We sell science toys through gift shops and schools, and want a palm-sized solar toy beetle that walks on six wheel-legs.
Children should see sunlight turn into walking, with nothing to charge or replace.

1. Volume is 200,000 a year. This is a cheap product, so cost counts in every piece.
2. It runs on sunlight alone. In full sun it starts by itself, however its legs came to rest, and in shade it stops.
3. The rating on the pack is 1.2 V and 0.08 W in full sun.
4. It walks forward at 45 mm/s or more on a table or a smooth path in full sun. It need not steer.
5. It should bob like an insect and not glide like a toy car.
6. The works should be partly visible while they turn.
7. It is at most 75 mm long, 70 mm wide and 35 mm high.
8. It weighs 20 g.
9. It survives a child's hand: 10 N pressing on the back, 10 N pulling the tail up, and 5 N at the tip of a leg, either turning the leg while the drive is held or pushing it inward.
10. No sharp metal end can be reached.
11. It is used indoors and outdoors in dry weather, and is left for long hours in strong sun.
12. Our line does no soldering. An assembler must not be able to connect the toy so that it walks backwards.
13. It opens with a screwdriver, so that an electrical fault can be traced.

---

**Eighty milliwatts**

The sun sets the whole design. I choose a bought panel of 43.6 x 27 x 1.5 mm with two cells in series, 1.2 V open and 1.0 V at 80 mA. The cells cover 2 x 10.6 x 36.4 = 772 mm², which catch about 0.77 W in full sun, so 0.08 W asks for roughly 10 per cent efficiency.

The hardest start is with the toy's whole weight on one level claw. The pieces add up to nearer 23 g than 20, so I use 23: 0.023 x 9.81 x 12.5 mm = 2.8 mN m at the axle. The motor is a coreless one, 6 mm across and 12 long. It has no cogging to overcome in weak light. On this panel I expect 0.04 mN m at 7,600 rpm, and 0.063 mN m when stalled.

Two motors would allow steering, but nobody asks for it, and each would have half the current. One motor drives everything.

Spur gears at an estimated 60 per cent efficiency need at least 2.8 / (0.04 x 0.6) = 117 to 1. I take 171.5 to 1, which gives 0.04 x 171.5 x 0.6 = 4.1 mN m running and 6.5 stalled. A worm of the same ratio at 30 per cent would give 2.1 mN m running and 3.2 stalled, which leaves almost nothing over the 2.8.

Three equal spur stages would need about 5.6 to 1 each, or 8 teeth driving 44. At module 0.5 that last wheel has a tip radius of 11.3 mm. With a guard reaching 1.6 mm further it would touch the floor, 12.5 mm below the axle. So there are four stages: 10:40 and 12:42 at module 0.3, where forces are small, then 8:28 twice at module 0.5. The output wheel is 14.6 mm across.

**Six legs that overlap**

The axles stand 20 mm apart. Legs turning in one plane would have to stay under 10 mm radius, which leaves about 1 mm under the output gear's guard at 8.9 mm. I let the middle legs pass outside their neighbours instead. The end legs have a radius of 11.2 mm and the middle ones 12.5. The tightest gap, on the left, is 0.9 mm, and 0.4 mm with both axles floated toward each other.

Each leg is a shallow dish, 1.5 mm thick, slotted into three claws whose tips lead as it turns. The larger middle pair carries the beetle and makes it bob. It rocks onto one end pair by atan(1.3/20) = 3.7 degrees. The price is scrub: that end pair turns at the same speed on a radius 10 per cent smaller.

The three axles must turn the same way. Gears meshing directly would reverse the middle one, and coupling rods have dead points. So each axle carries a 30-tooth gear of module 0.4 on the left, with a 20-tooth idler between each two. The reducer's output is on the right of the middle axle.

**One tray for every shaft**

The base carries all the shafts, so one moulding sets all the gear centres. It is parted in the plane of the axles. The 2 mm axles lie in seats of 2.15 mm, half in the base and half in the housing. Closed seats would not let the raised knurls on the axle ends through. The housing's halves are 0.2 mm wider fore and aft, so only the base locates the axles.

The loose gears run on headed steel pins that stop on the floors of their holes, which leaves each gear 0.2 mm of float each way. The motor lies in two saddles, held down by a sponge that the housing squeezes by a third.

At 200,000 a year, moulding suits the plastic pieces, except the two eyes, which are die-cut from self-adhesive PVC film. The base, housing, shell and legs are ABS in a clear, light-stabilised, tinted grade, with walls of about 0.9 to 1.5 mm. The gears are acetal, to run dry or nearly so on steel. Pins are headed from wire, and axles are cropped from it. The legs draw along their hubs without slides. The base needs a slide on each side for its pin holes, and the housing one at the nose.

Two windows in the housing's roof save (18.6 x 17.2 + 18 x 4.6) x 0.9 mm³, about 0.4 g. The larger one also makes room for the second gear, whose wheel stands higher than the roof's underside.

**A child's hand**

With the drive held, 5 N on a middle claw is 62.5 mN m, or 8.9 N tangentially at the output gear's 7 mm working radius. Along the line of action that is 9.5 N on the third gear's pin, which is held at one end only. The stress is 9.5 x 5.8 / 0.33 = about 167 MPa in a 1.5 mm pin, half the wire's yield of 336.

On an end claw, 5 N is 56 mN m. Each mesh of the idler sees 56 / 6 = 9.3 N, so its pin sees 18.7 N, which tries to prise the base off the housing. A rib 3.8 mm high across the floor at each screw takes this load. I estimate 35 MPa in the base against a yield of 42, and the idler sinking 1.2 to 1.4 mm. That opens its centres by less than 0.1 mm, so it should stay in mesh. This needs a test.

An inward push on a middle or left leg goes from its hub to the gear that it backs, and on to the base. The right end legs bear on the base directly.

Pressing on the back with 10 N puts 5 N on each middle leg. The left one acts 19.1 mm outside its seat: 5 x 19.1 / 0.785 = 122 MPa in the axle. A press at the shell's left edge puts up to 7.9 N there, or about 190 MPa, still under the wire's 336. The inward push gives 5 x 12.5 / 0.785 = 80 MPa. Pulling the tail up puts about 16 N on the rear screw, roughly 1 MPa of shear in its thread in the shell.

**Wires and order of work**

The motor comes with two 0.6 mm leads and a keyed plug. The panel comes with the socket on its back, hanging behind the tail. The leads lie in three open clips, the last of which the housing closes. The key prevents reversed leads.

The idlers go in first on their pins. Each left leg takes its gear and axle aside, and the three sets are laid in. The motor follows with its pinion, then the first, third and second gears. The housing goes on, then the shell with its panel. Two screws from below clamp base, housing and shell together, and the plug goes in. The right legs are pressed on last, the middle one with the output gear.

With the plug out and the screws undone, shell and housing lift off. The motor cannot lift straight past the first gear, whose pin is pressed in, so I do not count it as a spare part.

**Against the brief**

- Volume: the processes suit it. Cost: not costed, so every piece and tool needs a quote before release.
- Starting in full sun: 6.5 mN m against 2.8, to be tested. Below about 43 per cent of full sun it may stick on a level claw. Stopping in shade: not shown. Nothing stores energy, but open shade still gives some light, and the torque that keeps the toy walking must be measured against it.
- Rating: met, 1.2 V and 0.08 W.
- Speed: 44.3 rpm x 78.5 mm / 60 = 58 mm/s, slightly less for the gaps between claws. To be tested.
- Bobbing: met, with the scrub named above.
- Visible works: met, through tinted walls and outer gears left uncovered above their guards. Grit and fingers can reach those gears. The stalled tooth force is only about 1 N, but grit could stop the toy. That stays open: unless a run on a gritty path clears it, these gears need clear covers, which the model lacks.
- Size: met, about 66 x 62 x 31 mm.
- Mass: missed. I estimate just under 23 g. Before release about 3 g must come out of the axles and mouldings, and their strength be worked out again, unless the buyer accepts 23 g. The model doesn't have this reduction yet.
- Handling: the axles, the third gear's pin and the screw threads hold on the figures above. The claws, gear teeth, press fits, base, housing and shell are to be tested.
- Sharp ends: met. The legs cap the axles, the pins have rounded heads, and the screws end inside the shell's bosses.
- Sun and dry outdoor use: to be tested. Heat can make the press fits, sponge and tape creep, so the toy must still walk and bear the child's loads after long hours hot. About 3 mm remains under the guards with a claw straight down, and only about 2 mm when the gaps between claws face the floor, so rough ground will catch them.
- No soldering, and no reversed connection: met.
- Opening with a screwdriver: met, two screws.

design.py (build123d, millimetres) builds the pieces and their assembly, and ends with product, the parts list, where each made piece names the folder of its shop programs. Its other words: bodies: what moves as one, the first standing still; joins: how the copies of a body hold; joints: a tree, each at 0 in the pose drawn; couples: gears, screws, belts and cables; rolls: how it runs on the floor; cables: drawn only; order: each copy with the way it comes from, and how far; show: about six seconds of the product at work; along: threaded on before the wire is fixed; wobbles: wheels off centre; yearly: how many are made in a year; spec: the ratings, loads, sizes and flows of such a product; drives: what moves each axis; tolerances: datums, sizes and fits that matter, by piece. Part 1 of 2:

FILE: design.py
"""Solar beetle: one panel, one motor, three geared axles, six clawed wheel-legs."""

from functools import cache
from math import acos, asin, cos, degrees, pi, radians, sin, tan

from build123d import *


# X runs across to the beetle's left, the head points to -Y, and the body's Z = 0 is the plane of the axles.
WALL, RIB = 0.9, 1.0  # RIB: guards, saddles and other walls that end free
DRAFT, CORE_DRAFT = 1.0, 0.6
FLOAT = 0.2  # end float of a loose gear, each way
AXLE_FLOAT = 0.3  # and of an axle, for the scatter of its length and of the legs' bores
ROOM = 0.35  # round what turns
LEAD_IN = 0.3
KNURL_TIGHT, PIN_TIGHT = 0.02, 0.01  # on the plain wire; the knurls' crests bite 0.2 on the axles and 0.09 on the pins
PIN_HOLE_BAND, PINION_BAND = 0.035, 0.03  # each way, on the moulded holes that grip the gear pins and the motor's shaft

# Axles and gear pins
AXLE_D = 2.0
AXLE_PITCH = 20.0
AXLE_YS = (-AXLE_PITCH, 0, AXLE_PITCH)
AXLE_L, MIDDLE_AXLE_L = 39.4, 50.0
MIDDLE_SHIFT = -0.6  # the middle axle stands out farther on the side of the output gear
SEAT_D, SEAT_L, SEAT_RELIEF = 2.15, 2.0, 0.2
KNURL_CLEAR = 1.0  # plain wire between a knurl and a seat when the axle has floated toward it
KNURL_ROOM_D, KNURL_ROOM_L = 2.6, 0.8  # the two troughs, and so much of the middle seat's right end, stand clear of the knurls
PIN, FINE_PIN = (1.5, 1.2), (1.2, 1.0)  # the journal, and the knurled tip, which passes a gear's bore without touching it
PIN_TIP_L, PIN_STEP_L, PIN_POINT = 2.2, 0.25, 0.2
PIN_HEAD_OUT, PIN_HEAD_H, PIN_HEAD_R = 0.45, 0.45, 0.3  # it covers the bore's lead-in
LONG_PIN_L, SHORT_PIN_L, IDLER_PIN_L = 12.5, 7.5, 7.0
PIN_PLAY, PIN_BOSS_R = 0.06, 1.7

# Wheel-legs: a spherical dish, slotted to three claws
CLAWS = 3
HUB_D, HUB_BOSS_D, HUB_RIB, HUB_CHAMFER, ROOT_R = 8.0, 3.9, 0.9, 0.15, 0.25
HUB_CORE_L = 8.0  # the deepest that a pocket in a hub goes
HUB_GRIP_L, HUB_RELIEF = 6.0, 0.1  # the longest that a hub's bore grips; the rest of it opens toward the mouth
CAP_D, CAP_T, CAP_R = 3.7, 1.0, 0.7
HUB_X, OUTPUT_LEG_X = 14.7, 17.0  # from the middle of the body to a hub's end, and to that of the hub in the output gear
DISH_R, CLAW_R, DISH_X = 13.4, 11.2, 18.0  # DISH_X: from the middle of the axle to the dish's back
MIDDLE_CLAW_R, MIDDLE_DISH_X = 12.5, 23.5
DISH_T = 1.5  # even out to the rim, so that the hook bears a finger on the claw's tip
NOTCH_AT, NOTCH_R, NOTCH_ARC = (6.0, -2.7), 2.2, (-23, 195)
CLAW_TIP, CLAW_TIP_R = ((8.1, -9.1), (6.0, -8.2)), 0.5
SLOT_END_R, KNEE_R, KNEE_OUT = 12.2, 1.2, 0.1  # the slot runs out beyond the rim, and leaves a rounded knee
SLOT_TURN = 15  # puts a claw's rim on +X, where the gate is
LEG_ANGLES = {"right": (274, 230, 226), "left": (73, 37, 122)}  # front, middle, rear

# Motor
MOTOR_D, MOTOR_L, MOTOR_SHAFT_D, MOTOR_SHAFT_OUT, MOTOR_NOSE_D = 6.0, 12.0, 0.8, 4.0, 2.2
MOTOR_CAP_IN, MOTOR_NOSE_L, MOTOR_EDGE_R, TERMINAL_PITCH, TERMINAL_WAY = 0.4, 0.5, 0.4, 2.4, 135
TERMINAL_H, VENTS, VENT_R, VENT_AT = 0.1, 3, 0.35, 1.8
MOTOR_PLAY = 0.1
SPONGE, SPONGE_R, SPONGE_SQUEEZE = (6.0, 4.0, 3.0), 0.5, 0.32  # stuck on the can and drawn free; the housing squeezes it

# Leads (AWG 32), their clips, and a keyed two-pin connector of the 1.25 mm PicoBlade pattern
LEAD_D, LEAD_BEND_R = 0.6, 1.9
LEAD_X, LEAD_Z, LEAD_BOW = 6.0, 4.5, 2.4
CLIP_Y, CLIP_W, CLIP_T, CLIP_PINCH, CLIP_MOUTH, CLIP_PLAY = 3.5, 3.4, 1.1, 0.1, 0.5, 0.15  # a second clip stands on the rear floor rib, a third in the tail wall
SOCKET, SOCKET_Y, SOCKET_PLAY = (4.3, 3.2, 4.2), 26.6, 0.25
PLUG, PLUG_GRIP_H, PLUG_KEY, PLUG_TIGHT = (3.0, 2.0, 3.2), 1.2, 0.6, 0.02  # its friction lock
CONTACT_PITCH, CONTACT, CONTACT_PIN = 1.25, (0.9, 1.0), (0.3, 0.3, 3.4)

# Gears: (module, teeth, profile shift, addendum, dedendum); their centres are held to 0.05.
# The fine wheels have the long teeth of plastic gearing, for a contact ratio of 1.4, and over 1.1 at the widest centres and the most play.
PRESSURE_ANGLE = 20
BACKLASH = 0.15  # of a pair, in modules
MOTOR_PINION, FIRST_WHEEL = (0.3, 10, 0.4, 0.9, 1.45), (0.3, 40, -0.4, 1.2, 1.25)
FIRST_PINION, SECOND_WHEEL = (0.3, 12, 0.3, 1.0, 1.45), (0.3, 42, -0.3, 1.2, 1.25)
COARSE_PINION, COARSE_WHEEL = (0.5, 8, 0.4, 0.9, 1.25), (0.5, 28, -0.4, 1.0, 1.25)
AXLE_WHEEL = (0.4, 30, 0, 1.0, 1.25)
IDLER_WHEEL = (0.4, 20, 0, 1.0, 1.25)
FINE_FACE, THIRD_FACE, OUTPUT_FACE, TRAIN_FACE = 1.1, 1.5, 2.2, 1.8
OUTPUT_END_X, TRAIN_END_X = -17.4, 15.6  # the outer faces of the gears on the axles
MOTOR_PINION_L, FIRST_PINION_L, SECOND_PINION_L, THIRD_PINION_L = 1.9, 1.8, 4.5, 4.6
FIRST_HUB, SECOND_HUB, THIRD_HUB, IDLER_HUB = (2.8, 0.3), (3.0, 2.7), (3.0, 0.4), (3.0, 0.6)  # diameter and length
FAST_HUB_D = 4.0
HUB_PLAY = 0.2  # a leg's hub sits in a recess of its gear, and backs it
FINE_BORE, LOOSE_BORE, FAST_BORE = FINE_PIN[0] + PIN_PLAY, PIN[0] + PIN_PLAY, AXLE_D - KNURL_TIGHT
PINION_TIGHT = 0.05
PINION_OUT, PINION_NOSE_D, PINION_END = 1.3, 2.0, 0.6  # from the motor's face; the shaft stops on the pinion's closed end
BORE_MOUTH, TOOTH_CHAMFER = 0.2, 0.25
GATE_WELL_W, GATE_WELL_DEPTH, RIM_GATE_R = 1.0, 0.3, 5.0  # each gate lies in a well, so that its pip touches nothing
RIM, WEB = 1.0, 0.8  # of a cored wheel
SECOND_WAY, FIRST_WAY, MOTOR_WAY = 118, 186, 223  # direction of each shaft from the one that it drives

# Base and housing
HALF = 10.8
TAIL_Y, CHEEK_Y, JAW, MOUTH_Y = 24.8, -21.3, (6.3, -28.9), -27.0
TAIL_R, JAW_R, MOUTH_R, INSIDE_R = 1.5, 1.2, 5.0, 0.4
BASE_H, BELLY_R = 2.2, 0.7
ROOF_Z, BROW_Y, BROW_R, JAW_Z = 14.8, -20.0, 6.0, 12.2
POST_D = 3.8
PEG_POSTS = ((-10.4, -11.6), (10.4, -26.6))
PEG_D, PEG_L, PEG_HOLE_L, PEG_PLAY = 2.0, 3.0, 5.0, 0.2
SCREW_POSTS = ((0, -14.4), (0, 14.4))  # each screw clamps base and housing to a boss of the shell
BOSS_DS = (3.6, 4.4)  # the rear boss can't enter the front well, so the shell goes on one way only
BOSS_Z, BOSS_PLAY = 8.0, 0.3
SCREW_D, SCREW_L, SCREW_HOLE_D, PILOT_D, COUNTERBORE_D = 1.7, 14.0, 1.9, 1.35, 3.6
SCREW_HEAD_D, SCREW_HEAD_H, SCREW_POINT, SCREW_CROSS = 3.2, 1.4, 1.4, (1.7, 0.4, 0.9)
FLOOR_RIB_Z, FLOOR_RIB_XS = 2.5, (3.5, 1.0)  # the height and the ends of a floor rib's crest
POST_CORE_D, POST_TAPER = 1.6, 0.1
PILASTER_Y, PILASTER_W, PILASTER_OUT = -15.8, 2.4, 0.6
BUTTRESS_Y, BUTTRESS_W, BUTTRESS_H = -0.7, 1.3, 6.3
STUD_D, STUD_AT, STUD_L, STUD_SLOT = 3.0, (6.3, -29.3, 8.0), 4.0, (2.0, 0.5, 0.3)
CARRIER_X, REAR_SADDLE_X, SADDLE_H = -5.5, 4.4, 0.6
NEST_L, NEST_PLAY = 0.8, 0.5  # holds the second gear's hub in line until its pin lifts it clear
RIGHT_GUARD_X, WEB_X, RIGHT_GUARD_R, CHUTE_Y, CHUTE_END_Y = -17.2, -14.4, 8.9, 16.4, 15.3
LEFT_GUARD_X, LEFT_GUARD_R = 16.3, 7.8  # it runs on under the whole train
SHELF_FRONT_Y, SHELF_END_Y = -8.5, 1.4
ROOF_WINDOWS = (((0, 2.3), (18.6, 17.2)), ((0, 20.8), (18.0, 4.6)))  # they save weight, and shell and panel shut them

# Shell
DECK_Z, SHELL_WALL, SHELL_EDGE_R = 17.8, 1.0, 1.2
SHELL_PLAN = ((0, 33.6), (5, 33.6), (9.8, 33.4), (13.4, 32.7), (15.4, 30.4), (16.0, 26.6), (16.5, 19), (16.8, 8), (16.5, -4), (15.6, -13),
              (14.4, -21), (13.5, -25), (12.2, -26.7), (9.9, -27.7), (7.7, -29.7), (4.6, -31.2), (0, -31.7))
PLAN_Z, FLARE_X, FLARE_Y = 14.5, 0.009, 0.002  # the plan's height, and its growth for each mm below
FOREHEAD = ((-17.5, DECK_Z), (-23, 17.5), (-28, 15.7))
FACE_SLOPE = 43
HEAD_ARC, HEAD_STEP = ((13.5, -26.8), (0, -20.6)), 0.3
SKIRT = ((36, 15.9), (31, 14.4), (24, 12.9), (12, 12.2), (-1, 12.9), (-10, 13.9), (-17, 14.4), (-24, 14.4))
CHIN = ((12, 14.4), (10, 13.6), (8, 11.9), (6, 10.0), (3.4, 9.1))
TAB, TAB_R = (2.4, 6.4), 1.0
EYE = ((3.4, 0.3), (6.2, 0.3), (6.3, 2.1), (3.2, 3.9), (2.3, 2.9))  # across, and down the face
EYE_T, EYE_R = 0.2, 0.4

# Solar panel
PANEL_W, PANEL_L, PANEL_T, PANEL_Y = 27.0, 43.6, 1.5, 6.5
PANEL_R, RESIN_R = 0.4, 0.3  # the resin coat is drawn even
CELL_W, CELL_L, CELL_T, CELL_PITCH, CELL_Y = 10.6, 36.4, 0.2, 10.8, -0.7
FINGERS, FINGER_PITCH, FINGER_W = 3, 3.0, 0.3
BLOB, BLOB_R, BLOB_Y = (1.5, 4.6, 0.7), 0.45, -13.0
PAD = (0.8, 1.6, 0.1)
TAPE, TAPE_R, TAPE_Y = (22.0, 38.0, 0.5), 2.0, 5.0  # it ends short of the socket
RECESS_PLAY = 0.2
FLOOR_W, FLOOR_WINDOW = 23.0, ((0, -0.3), (20.0, 23.6))  # the recess's floor lies on the housing's walls, and the panel shuts its window
FLOOR_BRIDGES = ((-16.5, -14.5), (17.0, 19.0), (28.0, 29.5))  # they tie it to the skirts; between them the core is 3 wide or more


def polar(r, angle, about=(0, 0)):
    return about[0] + r * cos(radians(angle)), about[1] + r * sin(radians(angle))


def centres(a, b):
    return a[0] * (a[1] + b[1]) / 2


def root_r(gear):
    module, teeth, shift, _, dedendum = gear
    return module * (teeth / 2 + shift - dedendum)


def tip_r(gear):
    module, teeth, shift, addendum, _ = gear
    return module * (teeth / 2 + shift + addendum)


def tapered(sketch, height, angle=DRAFT):
    """A level sketch drawn up by height, with sides that lean in by angle."""
    prisms = []
    for outline in sketch.faces():
        with BuildPart() as prism:
            extrude(outline, amount=height, dir=(0, 0, 1))
            draft([face for face in prism.faces() if abs(face.normal_at().Z) < 0.5], Plane.XY.offset(outline.center().Z), angle)
        prisms.append(prism.part)
    return prisms


# Shafts, as (y, z)
THIRD_AT = (centres(COARSE_PINION, COARSE_WHEEL), 0)
SECOND_AT = polar(centres(COARSE_PINION, COARSE_WHEEL), SECOND_WAY, THIRD_AT)
FIRST_AT = polar(centres(FIRST_PINION, SECOND_WHEEL), FIRST_WAY, SECOND_AT)
MOTOR_AT = polar(centres(MOTOR_PINION, FIRST_WHEEL), MOTOR_WAY, FIRST_AT)
IDLER_YS = (-centres(AXLE_WHEEL, IDLER_WHEEL), centres(AXLE_WHEEL, IDLER_WHEEL))

# Places along the shafts: each gear's inner end, and the underside of its pin's head
MOTOR_X = CARRIER_X + RIB
SPONGE_AT = (0, MOTOR_AT[0])
SPONGE_Z = MOTOR_AT[1] + MOTOR_D / 2 + SPONGE[2] * (1 - SPONGE_SQUEEZE)  # where the housing's rib presses on it
FIRST_X = CARRIER_X - FLOAT
SECOND_X = CARRIER_X + NEST_L - FLOAT
THIRD_X = -HALF - FLOAT
OUTPUT_X = WEB_X - AXLE_FLOAT
TRAIN_X = HALF + AXLE_FLOAT
IDLER_X = TRAIN_END_X - TRAIN_FACE - IDLER_HUB[1]
OUTPUT_HUB = (FAST_HUB_D, OUTPUT_X - OUTPUT_END_X - OUTPUT_FACE)
TRAIN_HUB = (FAST_HUB_D, TRAIN_END_X - TRAIN_X - TRAIN_FACE)
FIRST_PIN_X = FIRST_X - FIRST_HUB[1] - FINE_FACE - FIRST_PINION_L - FLOAT
SECOND_PIN_X = SECOND_X - SECOND_HUB[1] - FINE_FACE - SECOND_PINION_L - FLOAT
THIRD_PIN_X = THIRD_X - THIRD_HUB[1] - THIRD_FACE - THIRD_PINION_L - FLOAT
IDLER_PIN_X = TRAIN_END_X + FLOAT

# The pins' holes: shaft, pin, mouth, and the floor on which the pin stops
FIRST_HOLE = (FIRST_AT, FINE_PIN, FIRST_X + FLOAT, FIRST_PIN_X + SHORT_PIN_L)
SECOND_HOLE = (SECOND_AT, PIN, SECOND_X + FLOAT, SECOND_PIN_X + LONG_PIN_L)
THIRD_HOLE = (THIRD_AT, PIN, THIRD_X + FLOAT, THIRD_PIN_X + LONG_PIN_L)
IDLER_HOLES = tuple(((y, 0), PIN, IDLER_X - FLOAT, IDLER_PIN_X - IDLER_PIN_L) for y in IDLER_YS)

FLOOR_RIB_Y = SCREW_POSTS[1][1] + COUNTERBORE_D / 2 + WALL  # on the rim of the screw's boss
CLIP_YS = (CLIP_Y, FLOOR_RIB_Y)
CLIP_Z = LEAD_Z + LEAD_D + CLIP_MOUTH
PANEL_Z = DECK_Z - PANEL_T
RECESS_Z = PANEL_Z - TAPE[2]
FLOOR_T = RECESS_Z - ROOF_Z
FACE = Plane((0, FOREHEAD[-1][0], FOREHEAD[-1][1] - HEAD_STEP), (1, 0, 0), (0, -sin(radians(FACE_SLOPE)), cos(radians(FACE_SLOPE))))
UP = (Align.CENTER, Align.CENTER, Align.MIN)
DOWN = (Align.CENTER, Align.CENTER, Align.MAX)
FAR = 60  # reach of a cut that goes right through


# ---------------------------------------------------------------- wheel-legs

def claw_plan(size):
    """A disc less three hooked slots; size is the claw circle against that of the small legs."""
    slot_end, rim = polar(SLOT_END_R, -360 / CLAWS), CLAW_R + KNEE_OUT
    with BuildSketch() as slot:
        with BuildLine():
            notch = CenterArc(NOTCH_AT, NOTCH_R, *NOTCH_ARC)
            TangentArc(notch @ 1, slot_end, tangent=notch % 1)
            Polyline(slot_end, polar(1.3 * SLOT_END_R, -85), *CLAW_TIP, notch @ 0)
        make_face()
        fillet(slot.vertices().sort_by_distance(CLAW_TIP[1])[0], CLAW_TIP_R)
    with BuildSketch() as plan:
        Circle(rim)
        with PolarLocations(0, CLAWS, SLOT_TURN):
            add(slot.sketch, mode=Mode.SUBTRACT)
        fillet([plan.vertices().sort_by_distance(polar(rim, 2 * SLOT_TURN + k * 360 / CLAWS))[0] for k in range(CLAWS)], KNEE_R)
        scale(by=size, about=(0, 0, 0))
    return plan.sketch


def dish_shape(claw_r, dish_at):
    """Outer radius, centre and the rim's angle from the axis."""
    outer = DISH_R * claw_r / CLAW_R
    return outer, (0, dish_at + outer), degrees(asin((claw_r - DISH_T / 2) / (outer - DISH_T / 2)))


def leg_blank(claw_r, dish_at, bore_l):
    """The whole dish with its hub, before the slots. Z = 0 is the hub's end, and Z points outward."""
    outer, centre, rim = dish_shape(claw_r, dish_at)
    with BuildPart() as blank:
        with BuildSketch(Plane.XZ):
            with BuildLine():
                outside = CenterArc(centre, outer, -90, rim)
                inside = CenterArc(centre, outer - DISH_T, -90, rim)
                TangentArc(outside @ 1, inside @ 1, tangent=outside % 1)
                Line(inside @ 0, outside @ 0)
            make_face()
        revolve()
        with BuildSketch(Plane.XZ):
            Polygon((0, 0), (HUB_D / 2 - HUB_CHAMFER, 0), (HUB_D / 2, HUB_CHAMFER), (HUB_D / 2 + dish_at * tan(radians(CORE_DRAFT)), dish_at + DISH_T),
                    (0, dish_at + DISH_T / 2), align=None)
        revolve()
        with BuildSketch(Plane.XZ) as cap:  # closes the bore: the axle stops on its floor, and no axle end is bare
            Polygon((0, dish_at + DISH_T / 2), (HUB_BOSS_D / 2, dish_at + DISH_T / 2), (CAP_D / 2, bore_l + CAP_T), (0, bore_l + CAP_T), align=None)
            fillet(cap.vertices().group_by(Axis.Y)[-1].sort_by(Axis.X)[-1], CAP_R)
        revolve()
        rings = [edge for edge in blank.edges() if edge.is_closed and 0 < edge.center().Z - dish_at < DISH_T + 2 * ROOT_R]
        fillet(rings, ROOT_R)  # where hub and cap meet the dish
    return blank.part


def hub_cores(dish_at, bore_l):
    """The bore, and three pockets that keep the hub's walls even"""
    with BuildSketch() as pockets:
        Circle(HUB_D / 2 - WALL)
        Circle(HUB_BOSS_D / 2, mode=Mode.SUBTRACT)
        with PolarLocations(HUB_D / 4, CLAWS, SLOT_TURN):
            Rectangle(HUB_D / 2, HUB_RIB, mode=Mode.SUBTRACT)
        fillet(pockets.vertices(), ROOT_R)
    with BuildPart() as cores:
        add(tapered(pockets.sketch, min(dish_at + DISH_T - CAP_T, HUB_CORE_L), CORE_DRAFT))
        Cylinder(FAST_BORE / 2, bore_l, align=UP)
        Cone(FAST_BORE / 2 + BORE_MOUTH, FAST_BORE / 2, LEAD_IN, align=UP)
        if bore_l > HUB_GRIP_L:
            Cone((FAST_BORE + HUB_RELIEF) / 2, FAST_BORE / 2, bore_l - HUB_GRIP_L, align=UP)
    return cores.part


# Claw radius, and from the hub's end to the dish's back and to the bore's floor. The left middle hub reaches in to its gear
SMALL_LEG = (CLAW_R, DISH_X - HUB_X, AXLE_L / 2 - HUB_X)
RIGHT_MIDDLE_LEG = (MIDDLE_CLAW_R, MIDDLE_DISH_X - MIDDLE_SHIFT - OUTPUT_LEG_X, MIDDLE_AXLE_L / 2 - MIDDLE_SHIFT - OUTPUT_LEG_X)
LEFT_MIDDLE_LEG = (MIDDLE_CLAW_R, MIDDLE_DISH_X + MIDDLE_SHIFT - HUB_X, MIDDLE_AXLE_L / 2 + MIDDLE_SHIFT - HUB_X)


@cache
def wheel_leg(claw_r, dish_at, bore_l):
    with BuildPart() as leg:
        add(leg_blank(claw_r, dish_at, bore_l))
        extrude(claw_plan(claw_r / CLAW_R), amount=FAR, both=True, mode=Mode.INTERSECT)
        add(hub_cores(dish_at, bore_l), mode=Mode.SUBTRACT)
    return leg.part


def make_right_leg():
    return wheel_leg(*SMALL_LEG)


def make_left_leg():
    return mirror(wheel_leg(*SMALL_LEG), Plane.XZ)


def make_right_middle_leg():
    return wheel_leg(*RIGHT_MIDDLE_LEG)


def make_left_middle_leg():
    return mirror(wheel_leg(*LEFT_MIDDLE_LEG), Plane.XZ)


# ---------------------------------------------------------------- gears, axles, pins

@cache
def teeth_sketch(gear):
    """Involute teeth, the first on +X."""
    module, teeth, shift, *_ = gear
    alpha = radians(PRESSURE_ANGLE)
    base, root, tip = module * teeth / 2 * cos(alpha), root_r(gear), tip_r(gear)
    half = (pi / 2 + 2 * shift * tan(alpha) - BACKLASH / 2) / teeth + tan(alpha) - alpha
    blend = root + module / 4  # where the rounded root ends
    start = max(base, blend)
    radii = [start + (tip - start) * (k / 4) ** 1.5 for k in range(5)]
    flank = [(r, degrees(half - tan(acos(base / r)) + acos(base / r))) for r in radii]
    foot, top, step = flank[0][1], flank[-1][1], 360 / teeth
    with BuildLine() as tooth:
        for side in (-1, 1):
            Spline([polar(r, side * angle) for r, angle in flank])
            if blend < base:
                Line(polar(blend, side * foot), polar(base, side * foot))
        CenterArc((0, 0), tip, -top, 2 * top)
        ThreePointArc(polar(blend, foot), polar(root, step / 2), polar(blend, step - foot))
    return Face(Wire([edge.rotate(Axis.Z, k * step) for k in range(teeth) for edge in tooth.edges()]))


def wheel_core(wheel, hub, depth):
    """The ring in a wheel's back that leaves a web."""
    with BuildPart() as ring:
        with BuildSketch(Plane.XZ) as section:
            with Locations((hub[0] / 2, hub[1])):
                Rectangle(root_r(wheel) - RIM - hub[0] / 2, depth, align=(Align.MIN, Align.MIN))
            fillet(section.vertices().group_by(Axis.Y)[-1], ROOT_R)
        revolve()
    return ring.part


def hub_gate_well(hub):
    """A notch with ramps across one side of a thrust hub."""
    with BuildPart() as well:
        with BuildSketch(Plane.YZ):
            Trapezoid(GATE_WELL_W + 2 * GATE_WELL_DEPTH, GATE_WELL_DEPTH, 45, align=(Align.CENTER, Align.MIN))
        extrude(amount=hub[0])
    return well.part


def chamfered_teeth(gear, length):
    """Teeth whose far end has a lead-in for a mate that slides into mesh."""
    with BuildPart() as teeth:
        extrude(teeth_sketch(gear), amount=length, dir=(0, 0, 1))
        Cone(tip_r(gear) - TOOTH_CHAMFER + length, tip_r(gear) - TOOTH_CHAMFER, length, align=UP, mode=Mode.INTERSECT)
    return teeth.part


def gear_bore(d, length):
    """With a lead-in at each end."""
    with BuildPart() as bore:
        with BuildSketch(Plane.XZ):
            Polygon((0, 0), (d / 2 + BORE_MOUTH, 0), (d / 2, LEAD_IN), (d / 2, length - LEAD_IN), (d / 2 + BORE_MOUTH, length), (0, length), align=None)
        revolve()
    return bore.part


def compound_gear(bore, hub, wheel, face, pinion, pinion_l, cores=()):
    """From Z = 0: a thrust hub, the wheel, the pinion."""
    with BuildPart() as gear:
        Cylinder(hub[0] / 2, hub[1], align=UP)
        extrude(Pos(Z=hub[1]) * teeth_sketch(wheel), amount=face, dir=(0, 0, 1))
        with Locations((0, 0, hub[1] + face)):
            add(chamfered_teeth(pinion, pinion_l))
        add([gear_bore(bore, hub[1] + face + pinion_l), hub_gate_well(hub), *cores], mode=Mode.SUBTRACT)
    return gear.part


def fast_gear(hub, wheel, face, recess, cores=()):
    """From Z = 0: a thrust hub, and the wheel with a recess for the leg's hub."""
    floor = hub[1] + face - recess
    with BuildPart() as gear:
        Cylinder(hub[0] / 2, hub[1], align=UP)
        extrude(Pos(Z=hub[1]) * teeth_sketch(wheel), amount=face, dir=(0, 0, 1))
        with Locations((0, 0, floor)):
            Cone((HUB_D + HUB_PLAY) / 2, (HUB_D + HUB_PLAY) / 2 + LEAD_IN, recess, align=UP, mode=Mode.SUBTRACT)
        with Locations((RIM_GATE_R, 0, hub[1] + face)):
            Cone((GATE_WELL_W - GATE_WELL_DEPTH) / 2, GATE_WELL_W / 2, GATE_WELL_DEPTH, align=DOWN, mode=Mode.SUBTRACT)
        add([gear_bore(FAST_BORE, floor), *cores], mode=Mode.SUBTRACT)
    return gear.part


def make_motor_pinion():
    """Its plain nose backs the teeth's ring, and is gated on its middle, so that the ring has no weld line"""
    bore_r, bore_l = (MOTOR_SHAFT_D - PINION_TIGHT) / 2, MOTOR_SHAFT_OUT - PINION_OUT
    with BuildPart() as pinion:
        Cylinder(PINION_NOSE_D / 2, bore_l + PINION_END, align=UP)
        fillet(pinion.edges().sort_by(Axis.Z)[-1], INSIDE_R)
        add(chamfered_teeth(MOTOR_PINION, MOTOR_PINION_L))
        Cylinder(bore_r, bore_l, align=UP, mode=Mode.SUBTRACT)
        Cone(bore_r + BORE_MOUTH, bore_r, LEAD_IN, align=UP, mode=Mode.SUBTRACT)
    return pinion.part


def make_first_gear():
    return compound_gear(FINE_BORE, FIRST_HUB, FIRST_WHEEL, FINE_FACE, FIRST_PINION, FIRST_PINION_L)


def make_second_gear():
    return compound_gear(LOOSE_BORE, SECOND_HUB, SECOND_WHEEL, FINE_FACE, COARSE_PINION, SECOND_PINION_L)


THIRD_CORE = (COARSE_WHEEL, THIRD_HUB, THIRD_FACE - WEB)
OUTPUT_RECESS, TRAIN_RECESS = -OUTPUT_END_X - OUTPUT_LEG_X, TRAIN_END_X - HUB_X


def make_third_gear():
    return compound_gear(LOOSE_BORE, THIRD_HUB, COARSE_WHEEL, THIRD_FACE, COARSE_PINION, THIRD_PINION_L, [wheel_core(*THIRD_CORE)])


def make_output_gear():
    return fast_gear(OUTPUT_HUB, COARSE_WHEEL, OUTPUT_FACE, OUTPUT_RECESS, [wheel_core(COARSE_WHEEL, OUTPUT_HUB, OUTPUT_FACE - OUTPUT_RECESS - WEB)])


def make_axle_gear():
    return fast_gear(TRAIN_HUB, AXLE_WHEEL, TRAIN_FACE, TRAIN_RECESS)


def make_idler():
    with BuildPart() as idler:
        Cylinder(IDLER_HUB[0] / 2, IDLER_HUB[1], align=UP)
        with Locations((0, 0, IDLER_HUB[1])):
            add(chamfered_teeth(IDLER_WHEEL, TRAIN_FACE))
        add([gear_bore(LOOSE_BORE, IDLER_HUB[1] + TRAIN_FACE), hub_gate_well(IDLER_HUB)], mode=Mode.SUBTRACT)
    return idler.part


def axle(length):
    """Knurled under the gears and hubs, plain in the seats."""
    with BuildPart() as rod:
        Cylinder(AXLE_D / 2, length)
        chamfer(rod.edges().filter_by(GeomType.CIRCLE), LEAD_IN)
    return rod.part


def make_axle():
    return axle(AXLE_L)


def make_middle_axle():
    return axle(MIDDLE_AXLE_L)


def pin_shank(pin, length):
    """(r, z) from the middle of the tip up to the head."""
    r, tip, step = pin[0] / 2, pin[1] / 2, PIN_TIP_L - length
    return [(0, -length), (tip - PIN_POINT, -length), (tip, PIN_POINT - length), (tip, step - PIN_STEP_L), (r, step), (r, 0)]


def gear_pin(pin, length):
    with BuildPart() as rod:
        with BuildSketch(Plane.XZ):
            Polygon(*pin_shank(pin, length), (0, 0), align=None)
        revolve()
        Cylinder(pin[0] / 2 + PIN_HEAD_OUT, PIN_HEAD_H, align=UP)
        fillet(rod.edges().sort_by(Axis.Z)[-1], PIN_HEAD_R)
    return rod.part


def make_long_pin():
    return gear_pin(PIN, LONG_PIN_L)


def make_short_pin():
    return gear_pin(FINE_PIN, SHORT_PIN_L)


def make_idler_pin():
    return gear_pin(PIN, IDLER_PIN_L)


# ---------------------------------------------------------------- base

def hull_plan(inset=0):
    """The outline that base and housing share: a notched nose, and a corner on the left for the front post."""
    post_y = PEG_POSTS[1][1]
    corner_x = JAW[0] + (HALF - JAW[0]) * (post_y - JAW[1]) / (CHEEK_Y - JAW[1])
    with BuildSketch() as plan:
        Polygon((-HALF, TAIL_Y), (-HALF, CHEEK_Y), (-JAW[0], JAW[1]), (0, MOUTH_Y), JAW, (corner_x, post_y), (HALF, post_y), (HALF, TAIL_Y), align=None)
        if inset:
            offset(amount=-inset, kind=Kind.INTERSECTION)
        fillet(plan.vertices().group_by(Axis.Y)[-1], TAIL_R - inset)
        fillet(plan.vertices().sort_by(Axis.Y)[:2], INSIDE_R if inset else JAW_R)
        fillet(plan.vertices().sort_by_distance((0, MOUTH_Y))[0], MOUTH_R + inset)
    return plan.sketch


def drafted(profile, x0, x1, z, way):
    """A side profile drawn out from x0 to x1 at height z, with ends that close in upward (way 1) or downward (-1)."""
    lean = way * FAR * tan(radians(CORE_DRAFT))
    with BuildPart() as slab:
        extrude(Plane.YZ * profile, amount=FAR, both=True)
        with BuildSketch(Plane.XZ):
            Polygon((x0 - lean, z - FAR), (x1 + lean, z - FAR), (x1 - lean, z + FAR), (x0 + lean, z + FAR), align=None)
        extrude(amount=FAR, both=True, mode=Mode.INTERSECT)
    return slab.part


def right_guard_profile(inset=0):
    """Round under the output gear, then a straight chute under the pinion that drives it."""
    r, slope = RIGHT_GUARD_R - inset, degrees(asin(RIGHT_GUARD_R / CHUTE_Y))
    with BuildSketch() as profile:
        with BuildLine():
            bottom = CenterArc((0, 0), r, 180, 90 + slope)
            Polyline(bottom @ 1, (r / sin(radians(slope)), 0), bottom @ 0)
        make_face()
        Trapezoid(2 * CHUTE_END_Y, FAR, 90 - DRAFT, rotation=180, align=(Align.CENTER, Align.MIN), mode=Mode.INTERSECT)
    return profile.sketch


def left_guard_profile(inset=0):
    with BuildSketch() as profile:
        SlotCenterToCenter(2 * AXLE_PITCH, 2 * (LEFT_GUARD_R - inset))
        Rectangle(2 * FAR, FAR, align=(Align.CENTER, Align.MAX), mode=Mode.INTERSECT)
    return profile.sketch


def tray_profile(inset=0):
    """Under the third wheel: it keeps grit off the teeth, and ties the right guard to the base. Its rear end is open"""
    front, rear, lean = SHELF_END_Y - RIB + inset, CHUTE_END_Y + 2 * inset, FAR * tan(radians(DRAFT))
    with BuildSketch() as profile:
        Polygon((front, 0), (front + lean, -FAR), (rear - lean, -FAR), (rear, 0), align=None)
        with Locations(THIRD_AT):
            Circle(RIGHT_GUARD_R - inset, mode=Mode.INTERSECT)
    return profile.sketch


def upright(y, z, r):
    """A side profile that rises from the floor, and is 2 r wide at height z."""
    floor = WALL / 2 - BASE_H
    foot = r + (z - floor) * tan(radians(DRAFT))
    return (y - foot, floor), (y + foot, floor), (y + r, z), (y - r, z)


NEST_R = (SECOND_HUB[0] + NEST_PLAY) / 2
PIN_POSTS = ((FIRST_HOLE, PIN_BOSS_R), (SECOND_HOLE, NEST_R + RIB))


def pin_post(hole, r):
    """One stands on each side of the middle axle, which is laid in between them"""
    at, _, _, floor_x = hole
    with BuildSketch() as profile:
        Polygon(upright(*at, r), align=None)
        with Locations(at):
            Circle(r)
    return drafted(profile.sketch, CARRIER_X, floor_x + RIB, at[1], 1)


def motor_cradle():
    """Two saddles with flared mouths. The front one has a wall that stops the can's rim, clear of the pinion's teeth; the front idler's boss stops its rear"""
    y, z = MOTOR_AT
    with BuildSketch() as saddle:
        Polygon(upright(y, z + SADDLE_H, (MOTOR_D + MOTOR_PLAY) / 2 + RIB), align=None)
    with BuildPart() as cradle:
        add(drafted(saddle.sketch, CARRIER_X, MOTOR_X + RIB, z, 1))
        add(drafted(saddle.sketch, REAR_SADDLE_X, REAR_SADDLE_X + RIB, z, 1))
        for r, x0 in (((MOTOR_D + MOTOR_PLAY) / 2, MOTOR_X), (tip_r(MOTOR_PINION) + ROOM, CARRIER_X - WALL)):
            with BuildSketch(mode=Mode.PRIVATE) as trough:
                with Locations((y, z + MOTOR_PLAY / 2)):
                    Circle(r)
                    Polygon((-r, 0), (r, 0), (r + LEAD_IN, SADDLE_H), (-r - LEAD_IN, SADDLE_H), align=None)
            add(drafted(trough.sketch, x0, MOTOR_X + MOTOR_L, z - r, -1), mode=Mode.SUBTRACT)
    return cradle.part


def clip_mouth(bottom, inset=0):
    """A clip's slot from the height bottom up, with its lead-in, seen from the tail."""
    half, flare = LEAD_D - CLIP_PINCH / 2 - inset, LEAD_D - CLIP_PINCH / 2 - inset + CLIP_MOUTH
    side = [(half, bottom), (half, CLIP_Z - CLIP_MOUTH), (flare, CLIP_Z), (flare, CLIP_Z + WALL)]
    return [(LEAD_X + x, z) for x, z in side] + [(LEAD_X - x, z) for x, z in side[::-1]]


def lead_clips():
    """Open upward: the two leads are pressed in side by side, over the axles, before the housing goes on"""
    with BuildPart() as clips:
        with BuildSketch(Plane.XY.offset(WALL - BASE_H), mode=Mode.PRIVATE) as plan:
            with Locations(*[(LEAD_X, y) for y in (*CLIP_YS, TAIL_Y - CLIP_T / 2)]):
                Rectangle(CLIP_W, CLIP_T)
        add(tapered(plan.sketch, CLIP_Z + BASE_H - WALL, CORE_DRAFT))
        with BuildSketch(Plane.XZ):
            Polygon(clip_mouth(LEAD_Z - LEAD_D / 2), align=None)
        extrude(amount=-FAR, mode=Mode.SUBTRACT)
    return clips.part


def floor_ribs():
    """One across the floor at each screw ties its boss to the left wall and axle seat, so that a loaded idler can't prise the base open"""
    seat_x, wall_x, floor = HALF - SEAT_L, HALF - RIB / 2, WALL - BASE_H
    with BuildPart() as ribs:
        with BuildSketch(Plane.XY.offset(floor), mode=Mode.PRIVATE) as plan:
            with Locations((0, FLOOR_RIB_Y)):
                Rectangle(2 * HALF, CLIP_T)
        add(tapered(plan.sketch, FLOOR_RIB_Z - floor, CORE_DRAFT))
        with BuildSketch(Plane.XZ):
            Polygon((RIB - HALF, floor), (wall_x, floor), (wall_x, 0), (HALF - RIB - ROOM, 0), *[(x, FLOOR_RIB_Z) for x in FLOOR_RIB_XS], align=None)
        extrude(amount=FAR, both=True, mode=Mode.INTERSECT)
        with BuildSketch():
            with Locations((seat_x, FLOOR_RIB_Y)):
                Rectangle(wall_x - seat_x, AXLE_PITCH - FLOOR_RIB_Y, align=(Align.MIN, Align.MIN))
        extrude(amount=floor)
        mirror(about=Plane.XZ)
    return ribs.part


def base_hollows():
    """What is cored from below: a blind pocket in each pin post, and the screw holes"""
    with BuildPart() as hollows:
        for ((y, z), _, _, floor_x), r in PIN_POSTS:
            with BuildSketch(Plane.XY.offset(-BASE_H), mode=Mode.PRIVATE) as pocket:
                with Locations(((CARRIER_X + floor_x + RIB) / 2, y)):
                    RectangleRounded(floor_x - CARRIER_X - RIB, 2 * (r - RIB + (z + BASE_H) * tan(radians(DRAFT))), INSIDE_R)
            add(tapered(pocket.sketch, BASE_H + z - r))
        with Locations(*[(x, y, -BASE_H) for x, y in SCREW_POSTS]):
            Cylinder(SCREW_HOLE_D / 2, BASE_H, align=UP)
            Cylinder(COUNTERBORE_D / 2, BASE_H - WALL, align=UP)
    return hollows.part


def side_hole(at, mouth_x, way, steps, reach):
    """A blind hole along X through steps of (r, depth), with a lead-in at its mouth; reach lengthens it outward."""
    r, end = steps[0][0], steps[-1][1]
    with BuildPart() as hole:
        with BuildSketch(Plane((mouth_x, *at), (0, 1, 0), (0, 0, -way))):
            Polygon((0, -reach - LEAD_IN), (r + BORE_MOUTH, -reach - LEAD_IN), (r + BORE_MOUTH, 0), *steps, (0, end), align=None)
        revolve(axis=Axis((0, *at), (1, 0, 0)))
    return hole.part


def pin_hole(at, pin, mouth_x, floor_x, reach):
    """It grips the journal at its mouth and the knurled tip at its floor."""
    r, tip, depth = (pin[0] - PIN_TIGHT) / 2, (pin[1] - PIN_TIGHT) / 2, abs(floor_x - mouth_x)
    step = depth - PIN_TIP_L + PIN_STEP_L
    return side_hole(at, mouth_x, 1 if floor_x > mouth_x else -1, [(r, LEAD_IN), (r, step), (tip, step + PIN_STEP_L), (tip, depth)], reach)


def base_side_holes(reach=0):
    """The holes that open to the right, and those that open to the left."""
    nest = side_hole(SECOND_AT, CARRIER_X, 1, [(NEST_R, LEAD_IN), (NEST_R, NEST_L)], reach)
    return [nest, *[pin_hole(*hole, reach) for hole in (FIRST_HOLE, SECOND_HOLE, THIRD_HOLE)]], [pin_hole(*hole, reach) for hole in IDLER_HOLES]


@cache
def base_outside():
    """The base below the axles, filled."""
    with BuildPart() as outside:
        with BuildSketch():
            add(hull_plan())
            with Locations(*PEG_POSTS):
                Circle(POST_D / 2)
        extrude(amount=-BASE_H)
        fillet(outside.edges().group_by(Axis.Z)[0], BELLY_R)
        with BuildSketch():
            with Locations((-HALF, PILASTER_Y)):
                Rectangle(2 * PILASTER_OUT, PILASTER_W)
        extrude(amount=BELLY_R - BASE_H)
        with BuildSketch():
            with Locations((WEB_X + WALL / 2, SHELF_END_Y)):  # shelf out to the right guard
                Rectangle(-WEB_X / 2, SHELF_END_Y - SHELF_FRONT_Y, align=(Align.MIN, Align.MAX))
        extrude(amount=-BASE_H)
        with BuildSketch(Plane.YZ.offset(-HUB_X + AXLE_FLOAT)):  # troughs under the bare axle ends; the hubs run against them
            with Locations((-AXLE_PITCH, 0), (AXLE_PITCH, 0)):
                Circle(KNURL_ROOM_D / 2 + RIB)
            Rectangle(2 * FAR, FAR, align=(Align.CENTER, Align.MAX), mode=Mode.INTERSECT)
        extrude(amount=HUB_X - HALF + WALL)
        add(drafted(right_guard_profile(), RIGHT_GUARD_X, WEB_X + RIB, 0, -1))
        add(drafted(tray_profile(), WEB_X, RIB - HALF, 0, -1))
        add(drafted(left_guard_profile(), HALF - RIB, LEFT_GUARD_X, 0, -1))
    return outside.part


def make_base():
    with BuildPart() as left_trough:
        add(drafted(left_guard_profile(RIB), HALF, LEFT_GUARD_X + WALL, 0, -1))
        with Locations(PEG_POSTS[1]):
            Cone(POST_D / 2 + LEFT_GUARD_R * tan(radians(DRAFT)), POST_D / 2, LEFT_GUARD_R, align=DOWN, mode=Mode.SUBTRACT)
    with BuildPart() as base:
        add(base_outside())
        with BuildSketch():
            add(hull_plan(RIB))
            with Locations(*PEG_POSTS):
                Circle(POST_D / 2, mode=Mode.SUBTRACT)
            with Locations(*SCREW_POSTS):
                Circle(COUNTERBORE_D / 2 + WALL, mode=Mode.SUBTRACT)
            with Locations(*[(x * (HALF - SEAT_L / 2), y) for x in (-1, 1) for y in AXLE_YS]):
                Rectangle(SEAT_L, SEAT_D + 2 * WALL, mode=Mode.SUBTRACT)
            with Locations((WEB_X + RIB, SHELF_FRONT_Y + RIB)):
                Rectangle(-WEB_X - RIB - HALF, -SHELF_FRONT_Y - 2 * RIB - SEAT_D / 2, align=(Align.MIN, Align.MIN))
        extrude(amount=WALL - BASE_H, mode=Mode.SUBTRACT)
        add(drafted(right_guard_profile(RIB), RIGHT_GUARD_X - WALL, WEB_X, 0, -1), mode=Mode.SUBTRACT)
        add(drafted(tray_profile(RIB), WEB_X + RIB, -HALF, 0, -1), mode=Mode.SUBTRACT)
        add(left_trough.part, mode=Mode.SUBTRACT)
        with Locations(Plane((WEB_X + WALL / 2, *THIRD_AT), z_dir=(1, 0, 0))):  # the third gear lies in this notch until its pin lifts it
            Cylinder(tip_r(COARSE_PINION) + ROOM, 2 * WALL, mode=Mode.SUBTRACT)
        for y, seat_x in zip(AXLE_YS, (-HALF, WEB_X + KNURL_ROOM_L, -HALF)):
            with Locations(Plane((seat_x, y, 0), z_dir=(-1, 0, 0))):
                Cylinder(KNURL_ROOM_D / 2, HUB_X + seat_x, align=UP, mode=Mode.SUBTRACT)
        for at, _, mouth_x, floor_x in (THIRD_HOLE, *IDLER_HOLES):  # bosses for the outer gears' pins
            way, end_x = (1, floor_x + WALL) if mouth_x < 0 else (-1, MOTOR_X + MOTOR_L + FLOAT)
            with BuildSketch(Plane.YZ.offset(mouth_x)):
                with Locations(at):
                    Circle(PIN_BOSS_R)
            extrude(amount=end_x - mouth_x)
            with BuildSketch(Plane.YZ.offset(-way * HALF)):
                with Locations(at):
                    Rectangle(2 * PIN_BOSS_R, BASE_H - WALL / 2, align=(Align.CENTER, Align.MAX))
            extrude(amount=end_x + way * HALF)
        add([pin_post(*post) for post in PIN_POSTS])
        add(motor_cradle())
        add(floor_ribs())
        add(lead_clips())
        add(base_hollows(), mode=Mode.SUBTRACT)
        add(axle_seats(), mode=Mode.SUBTRACT)
        add(sum(base_side_holes(), []), mode=Mode.SUBTRACT)
        with Locations(*PEG_POSTS):
            Cylinder(PEG_D / 2, PEG_L, align=UP)
        chamfer([e for e in base.edges().filter_by(GeomType.CIRCLE) if abs(e.arc_center.Z - PEG_L) < 1e-6], LEAD_IN)
    return base.part


def axle_seats(relief=0):
    """The base locates the axles fore and aft; the halves in the housing are wider by relief, so that they never pinch."""
    with BuildPart() as seats:
        with BuildSketch(Plane.YZ):
            with Locations(*[(y, 0) for y in AXLE_YS]):
                if relief:
                    SlotOverall(SEAT_D + relief, SEAT_D)
                else:
                    Circle(SEAT_D / 2)
        extrude(amount=HUB_X, both=True)
    return seats.part


# ---------------------------------------------------------------- housing

def at_screws(ds, grow, z0, z1):
    """A drafted post round each screw, whose foot is grow larger than its diameter in ds."""
    with BuildPart() as posts:
        for (x, y), d in zip(SCREW_POSTS, ds):
            with Locations((x, y, z0)):
                Cone((d + grow) / 2, (d + grow) / 2 + (z1 - z0) * tan(radians(CORE_DRAFT)), z1 - z0, align=UP)
    return posts.part


def sponge_rib():
    """An H under the roof, which presses on the motor's sponge"""
    with BuildSketch(Plane.XY.offset(SPONGE_Z)) as plan:
        with Locations(SPONGE_AT):
            Rectangle(SPONGE[0], WALL)
            with GridLocations(SPONGE[0] - WALL, 0, 2, 1):
                Rectangle(WALL, SPONGE[1])
    return tapered(plan.sketch, ROOF_Z - SPONGE_Z, -CORE_DRAFT)


def hull(inset):
    """The housing's body, or with inset the room in it. The roof falls toward the nose, under the shell's head."""
    with BuildPart() as body:
        add(tapered(hull_plan(inset), ROOF_Z + WALL))
        with BuildSketch(Plane.YZ) as side:
            roof = ROOF_Z - inset
            Polygon((FAR, -WALL), (FAR, roof), (BROW_Y, roof), (JAW[1] - WALL, JAW_Z - inset), (JAW[1] - WALL, -WALL), align=None)
            fillet(side.vertices().sort_by_distance((BROW_Y, roof))[0], BROW_R - inset)
        extrude(amount=FAR, both=True, mode=Mode.INTERSECT)
    return body.part


@cache
def housing_outside():
    """The housing, filled, with all that is formed from above and from the front."""
    with BuildPart() as outside:
        add(hull(0))
        cap_x = WEB_X + KNURL_ROOM_L
        with BuildSketch(mode=Mode.PRIVATE) as cap:  # covers the middle axle out to the output gear
            with Locations((cap_x, SHELF_END_Y)):
                Rectangle(-cap_x - HALF + WALL / 2, SHELF_END_Y + SEAT_D / 2 + WALL, align=(Align.MIN, Align.MAX))
        add(tapered(cap.sketch, SEAT_D / 2 + WALL))
        with BuildSketch(mode=Mode.PRIVATE) as buttress:  # stands on the cap, against the wall
            with Locations((cap_x, BUTTRESS_Y)):
                Rectangle(-cap_x - HALF + WALL / 2, BUTTRESS_W, align=(Align.MIN, Align.CENTER))
        add(tapered(buttress.sketch, BUTTRESS_H))
        with BuildSketch(mode=Mode.PRIVATE) as pilaster:
            with Locations((-HALF, PILASTER_Y)):
                Rectangle(2 * PILASTER_OUT, PILASTER_W)
        add(tapered(pilaster.sketch, ROOF_Z - 2 * WALL))
        for post, height in zip(PEG_POSTS, (ROOF_Z, JAW_Z)):
            with Locations(post):
                Cone(POST_D / 2, POST_D / 2 - height * tan(radians(CORE_DRAFT)), height, align=UP)
        studs = Plane((0, *STUD_AT[1:]), (1, 0, 0), (0, 1, 0))
        with BuildSketch(studs):  # two round studs on the jaws
            with GridLocations(2 * STUD_AT[0], 0, 2, 1):
                Circle(STUD_D / 2)
        extrude(amount=STUD_L, taper=-DRAFT)
        fillet(outside.edges().filter_by(GeomType.CIRCLE).group_by(Axis.Y)[0], INSIDE_R)
        with BuildSketch(studs):
            with GridLocations(2 * STUD_AT[0], 0, 2, 1):
                SlotOverall(*STUD_SLOT[:2])
        extrude(amount=STUD_SLOT[2], mode=Mode.SUBTRACT)
        with Locations(*[(x, y, PEG_HOLE_L + WALL) for x, y in PEG_POSTS]):  # the posts are cored from the top
            Cone(POST_CORE_D / 2 - POST_TAPER, POST_CORE_D / 2 + POST_TAPER, ROOF_Z, align=UP, mode=Mode.SUBTRACT)
        add(at_screws(BOSS_DS, BOSS_PLAY, BOSS_Z, ROOF_Z), mode=Mode.SUBTRACT)  # wells for the shell's bosses
        for (x, y), d in zip(SCREW_POSTS, BOSS_DS):
            with Locations((x, y, ROOF_Z)):
                Cone((d + BOSS_PLAY) / 2, (d + BOSS_PLAY) / 2 + LEAD_IN, LEAD_IN, align=DOWN, mode=Mode.SUBTRACT)
    return outside.part


def make_housing():
    lean = tan(radians(CORE_DRAFT))
    with BuildPart() as room:
        add(hull(WALL))
        with Locations(*PEG_POSTS):
            Cone(POST_D / 2 - POST_TAPER / 2, POST_D / 2 + POST_TAPER, ROOF_Z, align=UP, mode=Mode.SUBTRACT)
        add(sponge_rib(), mode=Mode.SUBTRACT)
        add(at_screws((SCREW_HOLE_D, SCREW_HOLE_D), 2 * WALL, 0, BOSS_Z), mode=Mode.SUBTRACT)
        add(at_screws(BOSS_DS, BOSS_PLAY + 2 * WALL, BOSS_Z - WALL, ROOF_Z), mode=Mode.SUBTRACT)
    with BuildPart() as housing:
        add(housing_outside())
        add(room.part, mode=Mode.SUBTRACT)
        add(axle_seats(SEAT_RELIEF), mode=Mode.SUBTRACT)
        notches = [(-HALF, SECOND_AT, tip_r(COARSE_PINION) + ROOM), (-HALF, THIRD_AT, PIN_BOSS_R + ROOM), *[(HALF, (y, 0), PIN_BOSS_R + ROOM) for y in IDLER_YS]]
        for x, (y, z), r in notches:  # the walls straddle the second gear's pinion and the pins' bosses
            with BuildSketch(Plane.YZ.offset(x)):
                with Locations((y, z)):
                    Circle(r)
                    if z:
                        Trapezoid(2 * (r + z * tan(radians(DRAFT))), z, 90 - DRAFT, align=(Align.CENTER, Align.MAX))
            extrude(amount=1.5 * WALL, both=True, mode=Mode.SUBTRACT)
        with BuildSketch(Plane.XZ.offset(-TAIL_Y)):  # the tail clip fills this notch, and a tooth shuts the clip on the leads
            with Locations((LEAD_X, 0)):
                Trapezoid(CLIP_W + 2 * CLIP_PLAY, CLIP_Z + CLIP_PLAY, 90 - CORE_DRAFT, align=(Align.CENTER, Align.MIN))
            Polygon(clip_mouth(LEAD_Z + LEAD_D / 2, CLIP_PINCH), align=None, mode=Mode.SUBTRACT)
        extrude(amount=1.5 * WALL, both=True, mode=Mode.SUBTRACT)
        with Locations(*PEG_POSTS):
            Cone((PEG_D + PEG_PLAY) / 2, (PEG_D + PEG_PLAY) / 2 - PEG_HOLE_L * lean, PEG_HOLE_L, align=UP, mode=Mode.SUBTRACT)
            Cone(PEG_D / 2 + LEAD_IN, PEG_D / 2, LEAD_IN, align=UP, mode=Mode.SUBTRACT)
        with Locations(*SCREW_POSTS):
            Cone(SCREW_HOLE_D / 2 + BOSS_Z * lean, SCREW_HOLE_D / 2, BOSS_Z, align=UP, mode=Mode.SUBTRACT)
        for at, size in ROOF_WINDOWS:
            extrude(window(at, size, ROOF_Z - 1.5 * WALL), amount=2 * WALL, mode=Mode.SUBTRACT)
    return housing.part


def window(at, size, z):
    with BuildSketch(Plane.XY.offset(z)) as opening:
        with Locations(at):
            RectangleRounded(*size, INSIDE_R)
    return opening.sketch

# ---------------------------------------------------------------- shell

def shell_plan(z, inset):
    """The shell's outline at height z."""
    half = [Vector(x * (1 + FLARE_X * (PLAN_Z - z)), y * (1 + FLARE_Y * (PLAN_Z - z)), z) for x, y in SHELL_PLAN]
    ring = half + [Vector(-p.X, p.Y, z) for p in half[-2:0:-1]]
    inward = [((b - p).normalized() + (p - a).normalized()).normalized().cross(Vector(0, 0, 1)) for a, p, b in zip(ring[-1:] + ring, ring, ring[1:] + ring[:1])]
    with BuildLine() as outline:
        Spline([p + n * inset for p, n in zip(ring, inward)], periodic=True)
    return Face(outline.wire())


def shell_side(drop, inset=0):
    """The back seen from the side: a flat deck, a curved forehead and a sloping face."""
    down_face = Vector(-cos(radians(FACE_SLOPE)), -sin(radians(FACE_SLOPE)))
    points = [Vector(y, z - drop - inset) for y, z in FOREHEAD[:-1]] + [Vector(FOREHEAD[-1]) + Vector(-down_face.Y * inset, down_face.X * inset - drop)]
    chin = points[-1] + down_face * 10
    with BuildSketch(Plane.YZ) as side:
        with BuildLine():
            Spline(points, tangents=((-1, 0), down_face))
            Polyline(points[-1], chin, (chin.X, 0), (FAR, 0), (FAR, points[0].Y), points[0])
        make_face()
    return side.sketch


def shell_dome(inset, drop, bottom):
    with BuildPart() as dome:
        loft([shell_plan(bottom, inset), shell_plan(DECK_Z + FLOOR_T, inset)])
        extrude(shell_side(drop, inset), amount=FAR, both=True, mode=Mode.INTERSECT)
    return dome.part


def recess():
    with BuildSketch(Plane.XY.offset(RECESS_Z)) as plan:
        with Locations((0, PANEL_Y)):
            RectangleRounded(PANEL_W + 2 * RECESS_PLAY, PANEL_L + 2 * RECESS_PLAY, PANEL_R)
    return plan.sketch


@cache
def shell_outside():
    """The shell, filled, with its sides run on down past the rim."""
    with BuildPart() as head:
        with BuildSketch():
            with BuildLine():
                end, crown = HEAD_ARC
                ThreePointArc((-end[0], end[1]), crown, end)
                Polyline(end, (end[0] + 5, -FAR), (-end[0] - 5, -FAR), (-end[0], end[1]))
            make_face()
        extrude(amount=FAR)
        extrude(shell_side(HEAD_STEP), amount=FAR, both=True, mode=Mode.SUBTRACT)
    with BuildPart() as outside:
        add(shell_dome(0, 0, TAB[1] - 2 * FLOOR_T))
        fillet([e for e in outside.edges() if e.geom_type == GeomType.BSPLINE and e.length > 1 and e.bounding_box().min.Z > CHIN[-1][1] and e.bounding_box().size.Y > 1], SHELL_EDGE_R)
        add(head.part, mode=Mode.SUBTRACT)  # the head lies a step below the back
        extrude(recess(), amount=DECK_Z, mode=Mode.SUBTRACT)
    return outside.part


@cache
def shell_room():
    """All that lies inside the shell or below its rim."""
    with BuildPart() as inside:
        add(shell_dome(SHELL_WALL, HEAD_STEP, TAB[1] - 3 * FLOOR_T))
        with BuildSketch(Plane.XY.offset(ROOF_Z)):
            with Locations((0, PANEL_Y)):
                Rectangle(FLOOR_W, PANEL_L)
            for front, rear in FLOOR_BRIDGES:
                with Locations((0, front)):
                    Rectangle(FAR, rear - front, align=(Align.CENTER, Align.MIN))
        extrude(amount=DECK_Z, mode=Mode.SUBTRACT)
    with BuildPart() as room:
        with BuildSketch(Plane.YZ):
            with BuildLine():
                Spline(SKIRT)
                Polyline(SKIRT[-1], (SKIRT[-1][0], 0), (FAR, 0), (FAR, SKIRT[0][1]), SKIRT[0])
            make_face()
        extrude(amount=FAR, both=True)
        with BuildSketch(Plane.XZ.offset(-SKIRT[-1][0])) as chin:
            with BuildLine():
                Spline(CHIN, tangents=((-1, 0), (-1, -0.2)))
                Polyline(CHIN[-1], TAB, (0, TAB[1]), (0, 0), (FAR, 0), (FAR, CHIN[0][1]), CHIN[0])
            make_face()
            fillet(chin.vertices().sort_by_distance(TAB)[0], TAB_R)
            mirror(about=Plane.YZ)
        extrude(amount=FAR + SKIRT[-1][0])
        add(inside.part)
        add(at_screws(BOSS_DS, 0, BOSS_Z, ROOF_Z + FLOOR_T / 2), mode=Mode.SUBTRACT)
        with Locations(*[(x, y, BOSS_Z) for x, y in SCREW_POSTS]):
            Cylinder(PILOT_D / 2, ROOF_Z - BOSS_Z, align=UP)
            Cone(SCREW_HOLE_D / 2, PILOT_D / 2, LEAD_IN, align=UP)
        for at, size in (((LEAD_X, SOCKET_Y), (SOCKET[0] + 2 * SOCKET_PLAY, SOCKET[1] + 2 * SOCKET_PLAY)), FLOOR_WINDOW):
            extrude(window(at, size, ROOF_Z - FLOOR_T), amount=2 * FLOOR_T)
    return room.part


def make_shell():
    with BuildPart() as shell:
        add(shell_outside())
        add(shell_room(), mode=Mode.SUBTRACT)
    return shell.part


def eye_outline(side):
    return [(side * x, -down) for x, down in EYE][::-side]


def eye(side):
    """A die-cut sticker."""
    with BuildPart() as sticker:
        with BuildSketch() as outline:
            Polygon(eye_outline(side), align=None)
            fillet(outline.vertices(), EYE_R)
        extrude(amount=EYE_T)
    return sticker.part


def make_left_eye():
    return eye(1)


def make_right_eye():
    return eye(-1)


def make_panel_tape():
    with BuildPart() as tape:
        with BuildSketch():
            RectangleRounded(*TAPE[:2], TAPE_R)
        extrude(amount=TAPE[2])
    return tape.part


def make_motor_sponge():
    with BuildPart() as sponge:
        with BuildSketch():
            RectangleRounded(*SPONGE[:2], SPONGE_R)
        extrude(amount=SPONGE[2])
    return sponge.part


# ---------------------------------------------------------------- bought parts

PADS = [(LEAD_X + side * CONTACT_PITCH / 2, SOCKET_Y - PANEL_Y) for side in (-1, 1)]
CELLS = [(side * CELL_PITCH / 2, CELL_Y) for side in (-1, 1)]


def make_panel_board():
    with BuildPart() as board:
        with BuildSketch():
            RectangleRounded(PANEL_W, PANEL_L, PANEL_R)
        extrude(amount=PANEL_T)
        fillet(board.edges().group_by(Axis.Z)[-1], RESIN_R)
        with Locations(*[(x, y, PANEL_T) for x, y in CELLS]):
            Box(CELL_W, CELL_L, CELL_T, align=DOWN, mode=Mode.SUBTRACT)
        with Locations(*PADS):
            Box(*PAD, align=UP, mode=Mode.SUBTRACT)
    return board.part


def make_panel_cells():
    with BuildPart() as cells:
        with Locations(*[(x, y, PANEL_T) for x, y in CELLS]):
            Box(CELL_W, CELL_L, CELL_T, align=DOWN)
    return cells.part


def make_panel_conductors():
    """Fingers and a bus bar on each cell, the solder blob, and two pads on the back with the socket's pins; the ribbons that put the cells in series are left out"""
    with BuildPart() as conductors:
        with BuildSketch(Plane((0, BLOB_Y, PANEL_T))):
            Ellipse(*BLOB[:2])
        extrude(amount=BLOB[2])
        fillet(conductors.edges().group_by(Axis.Z)[-1], BLOB_R)
        with BuildSketch(Plane.XY.offset(PANEL_T)):
            with Locations(*CELLS):
                with GridLocations(FINGER_PITCH, 0, FINGERS, 1):
                    Rectangle(FINGER_W, CELL_L)
                with Locations((0, -CELL_L / 2)):
                    Rectangle(CELL_W, 3 * FINGER_W)
        extrude(amount=PAD[2] / 2)
        with Locations(*PADS):
            Box(*PAD, align=UP)
            Box(*CONTACT_PIN, align=DOWN)
    return conductors.part


def plug_plan(tight=0):
    """The plug's nose, with the key that lets it in one way only."""
    with BuildSketch() as plan:
        Rectangle(PLUG[0] + tight, PLUG[1] + tight)
        Rectangle(PLUG_KEY, SOCKET[1] / 2, align=(Align.CENTER, Align.MIN))
    return plan.sketch


def make_panel_socket():
    """Soldered to the panel's back by its maker; it hangs behind the tail, where a finger reaches it"""
    with BuildPart() as socket:
        Box(*SOCKET, align=DOWN)
        extrude(Pos(Z=-SOCKET[2]) * plug_plan(), amount=PLUG[2], mode=Mode.SUBTRACT)
        with BuildSketch(Plane.XY.offset(-SOCKET[2])):
            Rectangle(PLUG[0] + 2 * LEAD_IN, PLUG[1] + 2 * LEAD_IN)
        extrude(amount=LEAD_IN, taper=45, mode=Mode.SUBTRACT)
        with GridLocations(CONTACT_PITCH, 0, 2, 1):
            Box(CONTACT_PIN[0] - PLUG_TIGHT, CONTACT_PIN[1] - PLUG_TIGHT, SOCKET[2], align=DOWN, mode=Mode.SUBTRACT)
    return socket.part


def plug_contact_rooms():
    with BuildPart() as rooms:
        with Locations((0, 0, -SOCKET[2] - PLUG_GRIP_H)):
            with GridLocations(CONTACT_PITCH, 0, 2, 1):
                Box(*CONTACT, PLUG_GRIP_H + PLUG[2], align=UP)
    return rooms.part


def make_motor_plug():
    """Crimped on the leads by the motor's maker; its grip stops on the socket's mouth"""
    with BuildPart() as plug:
        with Locations((0, 0, -SOCKET[2])):
            Box(*SOCKET[:2], PLUG_GRIP_H, align=DOWN)
        extrude(Pos(Z=-SOCKET[2]) * plug_plan(PLUG_TIGHT), amount=PLUG[2])
        add(plug_contact_rooms(), mode=Mode.SUBTRACT)
    return plug.part


def make_plug_contacts():
    """Their springs grip the socket's pins"""
    with BuildPart() as contacts:
        add(plug_contact_rooms())
        with GridLocations(CONTACT_PITCH, 0, 2, 1):
            Box(*CONTACT_PIN, align=DOWN, mode=Mode.SUBTRACT)
    return contacts.part
